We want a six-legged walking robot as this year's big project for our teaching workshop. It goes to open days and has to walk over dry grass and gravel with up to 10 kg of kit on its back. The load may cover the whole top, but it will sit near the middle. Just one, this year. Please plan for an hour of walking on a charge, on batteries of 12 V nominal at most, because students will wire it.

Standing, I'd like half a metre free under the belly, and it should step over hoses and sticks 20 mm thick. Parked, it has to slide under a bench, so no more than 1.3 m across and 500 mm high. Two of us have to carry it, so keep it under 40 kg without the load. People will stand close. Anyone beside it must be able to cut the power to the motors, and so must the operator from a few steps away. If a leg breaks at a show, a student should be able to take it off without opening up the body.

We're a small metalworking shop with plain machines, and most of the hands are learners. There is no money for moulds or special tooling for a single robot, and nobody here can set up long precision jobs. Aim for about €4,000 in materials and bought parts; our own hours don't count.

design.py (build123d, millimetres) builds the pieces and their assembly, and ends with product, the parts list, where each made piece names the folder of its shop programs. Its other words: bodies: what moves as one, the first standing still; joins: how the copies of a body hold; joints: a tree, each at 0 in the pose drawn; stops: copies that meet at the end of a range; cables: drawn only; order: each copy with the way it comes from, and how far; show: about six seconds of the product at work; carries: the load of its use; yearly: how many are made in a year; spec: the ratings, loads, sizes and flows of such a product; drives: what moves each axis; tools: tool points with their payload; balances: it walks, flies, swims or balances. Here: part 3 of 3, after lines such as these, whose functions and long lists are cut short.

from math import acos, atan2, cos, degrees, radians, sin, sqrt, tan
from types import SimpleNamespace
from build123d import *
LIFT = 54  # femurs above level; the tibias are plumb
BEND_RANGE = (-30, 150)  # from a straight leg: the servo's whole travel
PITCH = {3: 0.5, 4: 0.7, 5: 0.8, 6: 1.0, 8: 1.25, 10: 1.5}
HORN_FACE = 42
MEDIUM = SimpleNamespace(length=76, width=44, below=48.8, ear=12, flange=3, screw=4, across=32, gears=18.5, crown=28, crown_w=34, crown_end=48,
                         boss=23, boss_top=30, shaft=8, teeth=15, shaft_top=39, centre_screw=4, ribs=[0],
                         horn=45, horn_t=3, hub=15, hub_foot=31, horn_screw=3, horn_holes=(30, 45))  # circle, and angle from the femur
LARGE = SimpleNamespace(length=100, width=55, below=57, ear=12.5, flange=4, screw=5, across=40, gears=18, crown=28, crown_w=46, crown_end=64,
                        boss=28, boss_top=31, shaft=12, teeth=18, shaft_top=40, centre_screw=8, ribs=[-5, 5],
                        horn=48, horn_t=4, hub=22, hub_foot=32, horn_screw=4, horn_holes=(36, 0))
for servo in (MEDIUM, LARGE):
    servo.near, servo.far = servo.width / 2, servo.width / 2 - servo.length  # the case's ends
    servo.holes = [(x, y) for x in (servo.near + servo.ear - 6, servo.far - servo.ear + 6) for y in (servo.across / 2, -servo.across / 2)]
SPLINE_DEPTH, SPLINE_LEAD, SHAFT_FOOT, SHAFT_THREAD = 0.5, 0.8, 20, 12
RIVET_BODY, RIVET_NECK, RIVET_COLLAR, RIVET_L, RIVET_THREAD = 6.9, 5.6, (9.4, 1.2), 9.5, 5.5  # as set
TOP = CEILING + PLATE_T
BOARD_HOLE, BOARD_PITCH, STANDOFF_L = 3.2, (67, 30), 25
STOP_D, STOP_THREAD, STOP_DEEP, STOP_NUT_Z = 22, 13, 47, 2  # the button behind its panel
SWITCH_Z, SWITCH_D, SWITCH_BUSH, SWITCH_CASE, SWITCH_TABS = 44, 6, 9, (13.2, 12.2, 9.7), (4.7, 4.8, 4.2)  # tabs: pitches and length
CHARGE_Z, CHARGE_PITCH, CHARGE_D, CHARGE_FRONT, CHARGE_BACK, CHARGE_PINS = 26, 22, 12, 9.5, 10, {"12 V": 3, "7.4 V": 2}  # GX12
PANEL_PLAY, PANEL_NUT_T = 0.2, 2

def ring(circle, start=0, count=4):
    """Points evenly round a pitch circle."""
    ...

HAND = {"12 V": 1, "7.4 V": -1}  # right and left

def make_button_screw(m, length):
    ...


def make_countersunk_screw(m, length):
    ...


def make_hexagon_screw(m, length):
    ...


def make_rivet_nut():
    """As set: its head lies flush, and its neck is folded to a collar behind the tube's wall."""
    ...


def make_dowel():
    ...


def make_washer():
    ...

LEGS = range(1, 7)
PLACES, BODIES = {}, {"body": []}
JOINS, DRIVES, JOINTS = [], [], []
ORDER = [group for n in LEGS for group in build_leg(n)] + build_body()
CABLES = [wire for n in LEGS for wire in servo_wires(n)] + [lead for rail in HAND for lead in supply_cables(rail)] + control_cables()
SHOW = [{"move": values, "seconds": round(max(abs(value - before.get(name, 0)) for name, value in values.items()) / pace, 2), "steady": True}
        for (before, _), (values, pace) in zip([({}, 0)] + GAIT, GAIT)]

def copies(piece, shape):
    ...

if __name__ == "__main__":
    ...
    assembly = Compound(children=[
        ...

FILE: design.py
        *copies("Channel screw", make_countersunk_screw(4, 12)),  # Channel screw
        *copies("Tibia screw", make_countersunk_screw(10, 30)),  # Tibia screw
        *copies("Spacer screw", make_button_screw(5, 16)),  # Spacer screw
        *copies("Spacer nut", make_rivet_nut()),  # Spacer nut
        *copies("Spacer dowel", make_dowel()),  # Spacer dowel
        *copies("Holder screw", make_button_screw(3, 6)),  # Holder screw
        *copies("Locator screw", make_button_screw(3, 8)),  # Locator screw
        *copies("Femur axle screw", make_button_screw(4, 8)),  # Femur axle screw
        *copies("Hip axle screw", make_button_screw(4, 10)),  # Hip axle screw
        *copies("Medium servo screw", make_button_screw(4, 12)),  # Medium servo screw
        *copies("Large servo screw", make_button_screw(5, 10)),  # Large servo screw
        *copies("Medium horn screw", make_button_screw(3, 8)),  # Medium horn screw
        *copies("Swing horn screw", make_hexagon_screw(3, 6)),  # Swing horn screw
        *copies("Medium centre screw", make_button_screw(4, 10)),  # Medium centre screw
        *copies("Large horn screw", make_button_screw(4, 8)),  # Large horn screw
        *copies("Large centre screw", make_hexagon_screw(8, 20)),  # Large centre screw
        *copies("Horn washer", make_washer()),  # Horn washer
        *copies("Deck screw", make_button_screw(4, 10)),  # Deck screw
        *copies("Stop bracket screw", make_button_screw(4, 12)),  # Stop bracket screw
        *copies("Board screw", make_button_screw(3, 6)),  # Board screw
        *copies("Loom clip screw", make_button_screw(3, 20)),  # Loom clip screw
        *copies("Leg socket screw", make_button_screw(3, 6)),  # Leg socket screw
        *copies("Wire clip screw", make_button_screw(3, 6)),  # Wire clip screw
        *copies("Belly foot screw", make_button_screw(6, 16)),  # Belly foot screw
    ])


def made(name, material, finish):
    return {name: {"folder": name.lower().replace(" ", "_"), "material": material, "finish": finish}}


def bought(name, material, finish, grams, **more):
    return {"bought": name, "material": material, "finish": finish, "grams": grams, **more}


def thread(m, x, y, z0, z1, male=False, pitch=None):
    return {"male": male, "d": m, "pitch": pitch or PITCH[m], "from": [x, y, z0], "to": [x, y, z1]}


def servo_pieces(size, servo, name, grams):
    shaft = [thread(servo.centre_screw, 0, 0, servo.shaft_top, servo.shaft_top - SHAFT_THREAD)]
    horn = [thread(servo.horn_screw, x, y, HORN_FACE, HORN_FACE - servo.horn_t) for x, y in ring(*servo.horn_holes)]
    return {f"{size} servo case": bought(name, "aluminium", "#9a9eb0 paint", grams[0]),
            f"{size} servo cover": bought(name, "aluminium", "#1c1c1e paint", grams[1]),
            f"{size} servo output": bought(name, "steel", "steel", grams[2], threads=shaft),
            f"{size} horn": bought(f"disc horn {servo.horn} mm for a {servo.shaft} mm spline of {servo.teeth} teeth", "aluminium", "aluminium", grams[3], threads=horn)}


MEDIUM_NAME = "giant digital servo 99 kg cm, 7.4 V, 0.57 s per 60 deg, 76 x 44 x 78.8, metal gears, 430 g"
LARGE_NAME = "giant digital servo 400 kg cm, 12 V, 0.57 s per 60 deg, 100 x 55 x 97, metal gears, 795 g"
STOP_NAME = "emergency stop button 22 mm, 40 mm head, twist release, 2 NC"
SWITCH_NAME = "miniature toggle switch with a 6 mm bush, two changeover poles, 3 A 30 V DC"
RELAY_NAME = "changeover power relay 150 A DC, coil 12 V 3.6 W, M6 studs between barriers, with terminal cover"
FUSE_NAME = "fuse block 32 V with a 100 A bolt-down fuse, a 3 A blade fuse and terminal cover"
FOOT_NAME = "rubber foot 38 x 25, screw hole M6, 36 kg"
TIE_NAME = "cable tie 2.5 x 100, nylon, 80 N"
PLATE, FOLDED, STEEL = "aluminium 6061-T6", "aluminium 5052-H32", "free-cutting steel 11SMnPb30"
TAN, GREY, BROWN, YELLOW, GREEN, BLUE = (f"{dye} anodised aluminium" for dye in ("#b8955c", "#80849a", "#6b4020", "#b4ac08", "#3a9a48", "#08608c"))
YELLOW_ZINC = "#b0a030 zinc steel"

product = {
    "name": "Six-legged servo hexapod robot",
    "yearly": 1,  # a workshop's prototype
    "pieces": {
        **made("Top plate", PLATE, TAN), **made("Bottom plate", PLATE, TAN), **made("Post", PLATE, YELLOW),
        **made("Swing bracket", FOLDED, GREY), **made("Lift bracket", FOLDED, GREY), **made("Knee housing", FOLDED, GREY),
        **made("Hip block", PLATE, GREY), **made("Knee floor", PLATE, GREY), **made("Tibia", PLATE, BLUE),
        **made("Horn plate", FOLDED, BROWN), **made("Pivot plate", FOLDED, BROWN), **made("Femur spacer", "aluminium 6063-T6", GREEN),
        **made("Bearing holder", STEEL, YELLOW_ZINC), **made("Femur axle", STEEL, YELLOW_ZINC), **made("Hip axle", STEEL, YELLOW_ZINC),
        **made("Locator", "PETG", "orange plastic"), **made("Loom clip", "PETG", "#b8955c plastic"),
        **made("Battery strap", FOLDED, TAN), **made("Tall battery strap", FOLDED, TAN), **made("Stop bracket", FOLDED, YELLOW), **made("Service panel", FOLDED, TAN),
        **made("Battery pad", "foam", "black foam"), **made("Knee bumper", "rubber", "black rubber"),
        **made("Fuse board", "FR4", "green plastic"), **made("Lift fuse board", "FR4", "green plastic"), **made("Controller board", "FR4", "green plastic"),
        **servo_pieces("Medium", MEDIUM, MEDIUM_NAME, (305, 116, 6, 13)), **servo_pieces("Large", LARGE, LARGE_NAME, (560, 220, 14, 24)),
        "Medium servo gland": bought(MEDIUM_NAME, "pa6", "black plastic", 3),
        "Large servo grommet": bought(LARGE_NAME, "pa6", "black plastic", 1),
        "Bearing outer ring": {"bought": "BEARING 608"}, "Bearing inner ring": {"bought": "BEARING 608"},
        "Battery 12 V": bought("hard-case lithium polymer battery pack 3S 11.1 V 22 Ah, 150 A, QS8 socket, with protection board, balancer and thermistor", "lithium polymer", "dark grey plastic", 1400),
        "Battery 7.4 V": bought("hard-case lithium polymer battery pack 2S 7.4 V 15 Ah, 150 A, EC8 socket, with protection board, balancer and thermistor", "lithium polymer", "dark grey plastic", 690),
        "Relay": bought(RELAY_NAME, "pa6", "black plastic", 160), **{f"Relay cover {rail}": bought(RELAY_NAME, "pa6", "black plastic", 9) for rail in HAND},
        "Main fuse": bought(FUSE_NAME, "pa6", "black plastic", 70), **{f"Fuse cover {rail}": bought(FUSE_NAME, "pa6", "black plastic", 6) for rail in HAND},
        "Radio stop": bought("receiver of a fail-safe wireless emergency stop with hand-held button, 12 V 0.6 W, contact 2 A", "abs", "dark grey plastic", 35),
        "Main switch": bought(SWITCH_NAME, "pa6", "black plastic", 4, threads=[thread(SWITCH_D, 0, 0, 0.5, SWITCH_BUSH, True, 0.75)]),
        "Main switch lever": bought(SWITCH_NAME, "brass", "chrome", 0.4),
        "Main switch nut": bought(SWITCH_NAME, "brass", "nickel", 0.4, threads=[thread(SWITCH_D, 0, 0, 0, PANEL_NUT_T, False, 0.75)]),
        **{f"Charge socket {rail}": bought(f"GX aviation connector, 12 mm panel socket, {pins} pins, 125 V, 5 A", "zinc", "nickel", 6, threads=[thread(CHARGE_D, 0, 0, 0, CHARGE_FRONT, True, 1)])
           for rail, pins in CHARGE_PINS.items()},
        "Charge socket nut": bought("panel nut M12 x 1, 14 across flats", "brass", "nickel", 1, threads=[thread(CHARGE_D, 0, 0, 0, PANEL_NUT_T, False, 1)]),
        "Stop button body": bought(STOP_NAME, "pa6", "black plastic", 14, threads=[thread(STOP_D, 0, 0, -STOP_THREAD, -0.5, True, 1.5)]),
        "Stop button head": bought(STOP_NAME, "pa6", "red plastic", 14),
        "Stop button nut": bought(STOP_NAME, "pa6", "grey plastic", 4, threads=[thread(STOP_D, 0, 0, -STOP_NUT_Z - 6, -STOP_NUT_Z, False, 1.5)]),
        "Stop button contacts": bought(STOP_NAME, "pa6", "grey plastic", 28),
        "Receiver": bought("radio control receiver 2.4 GHz, serial output, 5 V 0.3 W", "abs", "black plastic", 9),
        "Belly foot": bought(FOOT_NAME, "rubber", "black rubber", 27.15), "Belly foot washer": bought(FOOT_NAME, "mild steel", "zinc steel", 1.05),
        "Lever connector": bought("in-line lever connector, 2 poles, 32 A", "pa6", "grey plastic", 4),
        "Signal plug": bought("three-pin servo plug and socket, pitch 2.54", "pa6", "black plastic", 1),
        **{name: bought(TIE_NAME, "pa66", "natural white nylon", 0.2, flexible=True) for name in ("Connector tie", "Wire tie", "Hip tie")},
        "Wire clip": bought("nylon P-clip 8 mm, 10 wide, M3, black", "pa6", "black plastic", 0.75),
        "Leg wire clip": bought("nylon P-clip 10 mm, 10 wide, M3, black", "pa6", "black plastic", 0.85),
        "Leg socket": bought("keyed wire-to-wire socket with screw ears, 15 poles, pitch 4.2, 15 A a pole", "pa66", "black plastic", 9),
        "Leg plug": bought("keyed wire-to-wire plug with latch, 15 poles, pitch 4.2, 15 A a pole", "pa66", "black plastic", 9),
        "Standoff": bought("male-female hexagon standoff M3 x 25 + 4, 5.5 across flats, brass", "brass", "brass", 5,
                           threads=[thread(3, 0, 0, 0, -4, True), thread(3, 0, 0, STANDOFF_L, STANDOFF_L - 6)]),
        "Horn washer": bought("thick washer DIN 6340 M8, 23 x 4, zinc steel", "mild steel", "zinc steel", 10),
        "Spacer nut": bought("blind rivet nut M5, small countersunk head, sheet 0.5-3, steel", "mild steel", "zinc steel", 1.64, set=True, threads=[thread(5, 0, 0, RIVET_THREAD - RIVET_L, -RIVET_L)]),
        "Spacer dowel": {"bought": "ISO2338 3x6"},
        # Every screw of the legs and the frame is set with medium threadlocker, which is not listed as a join
        **{name: {"bought": size, "finish": "zinc steel"} for name, size in {
            "Post screw": "ISO10642 M6x20", "Channel screw": "ISO10642 M4x12", "Tibia screw": "ISO10642 M10x30", "Spacer screw": "ISO7380 M5x16",
            "Holder screw": "ISO7380 M3x6", "Locator screw": "ISO7380 M3x8", "Femur axle screw": "ISO7380 M4x8", "Hip axle screw": "ISO7380 M4x10",
            "Medium servo screw": "ISO7380 M4x12", "Large servo screw": "ISO7380 M5x10",
            "Medium horn screw": "ISO7380 M3x8", "Swing horn screw": "ISO4017 M3x6", "Medium centre screw": "ISO7380 M4x10", "Large horn screw": "ISO7380 M4x8", "Large centre screw": "ISO4017 M8x20",
            "Deck screw": "ISO7380 M4x10", "Stop bracket screw": "ISO7380 M4x12", "Board screw": "ISO7380 M3x6", "Loom clip screw": "ISO7380 M3x20", "Wire clip screw": "ISO7380 M3x6",
            "Leg socket screw": "ISO7380 M3x6", "Belly foot screw": "ISO7380 M6x16"}.items()},
    },
    "bodies": BODIES, "joins": JOINS, "joints": JOINTS, "drives": DRIVES, "cables": CABLES, "order": ORDER, "show": SHOW,
    "stops": [{"joint": f"knee {n}", "at": 90 + LIFT - BEND_RANGE[1], "between": [f"Tibia-{n}", f"Knee bumper-{n}"]} for n in LEGS],  # the rubber is squeezed over the last 5 degrees
    "balances": True,  # it walks, with four feet always down
    "tools": [{"on": "Top plate-1", "at": [0, 0, TOP], "payload_kg": 10}],
    "carries": [{"on": ["Top plate-1"], "newtons": 100}],
    "spec": {"grams": 29000, "volts": 12, "run_hours": 1},
}
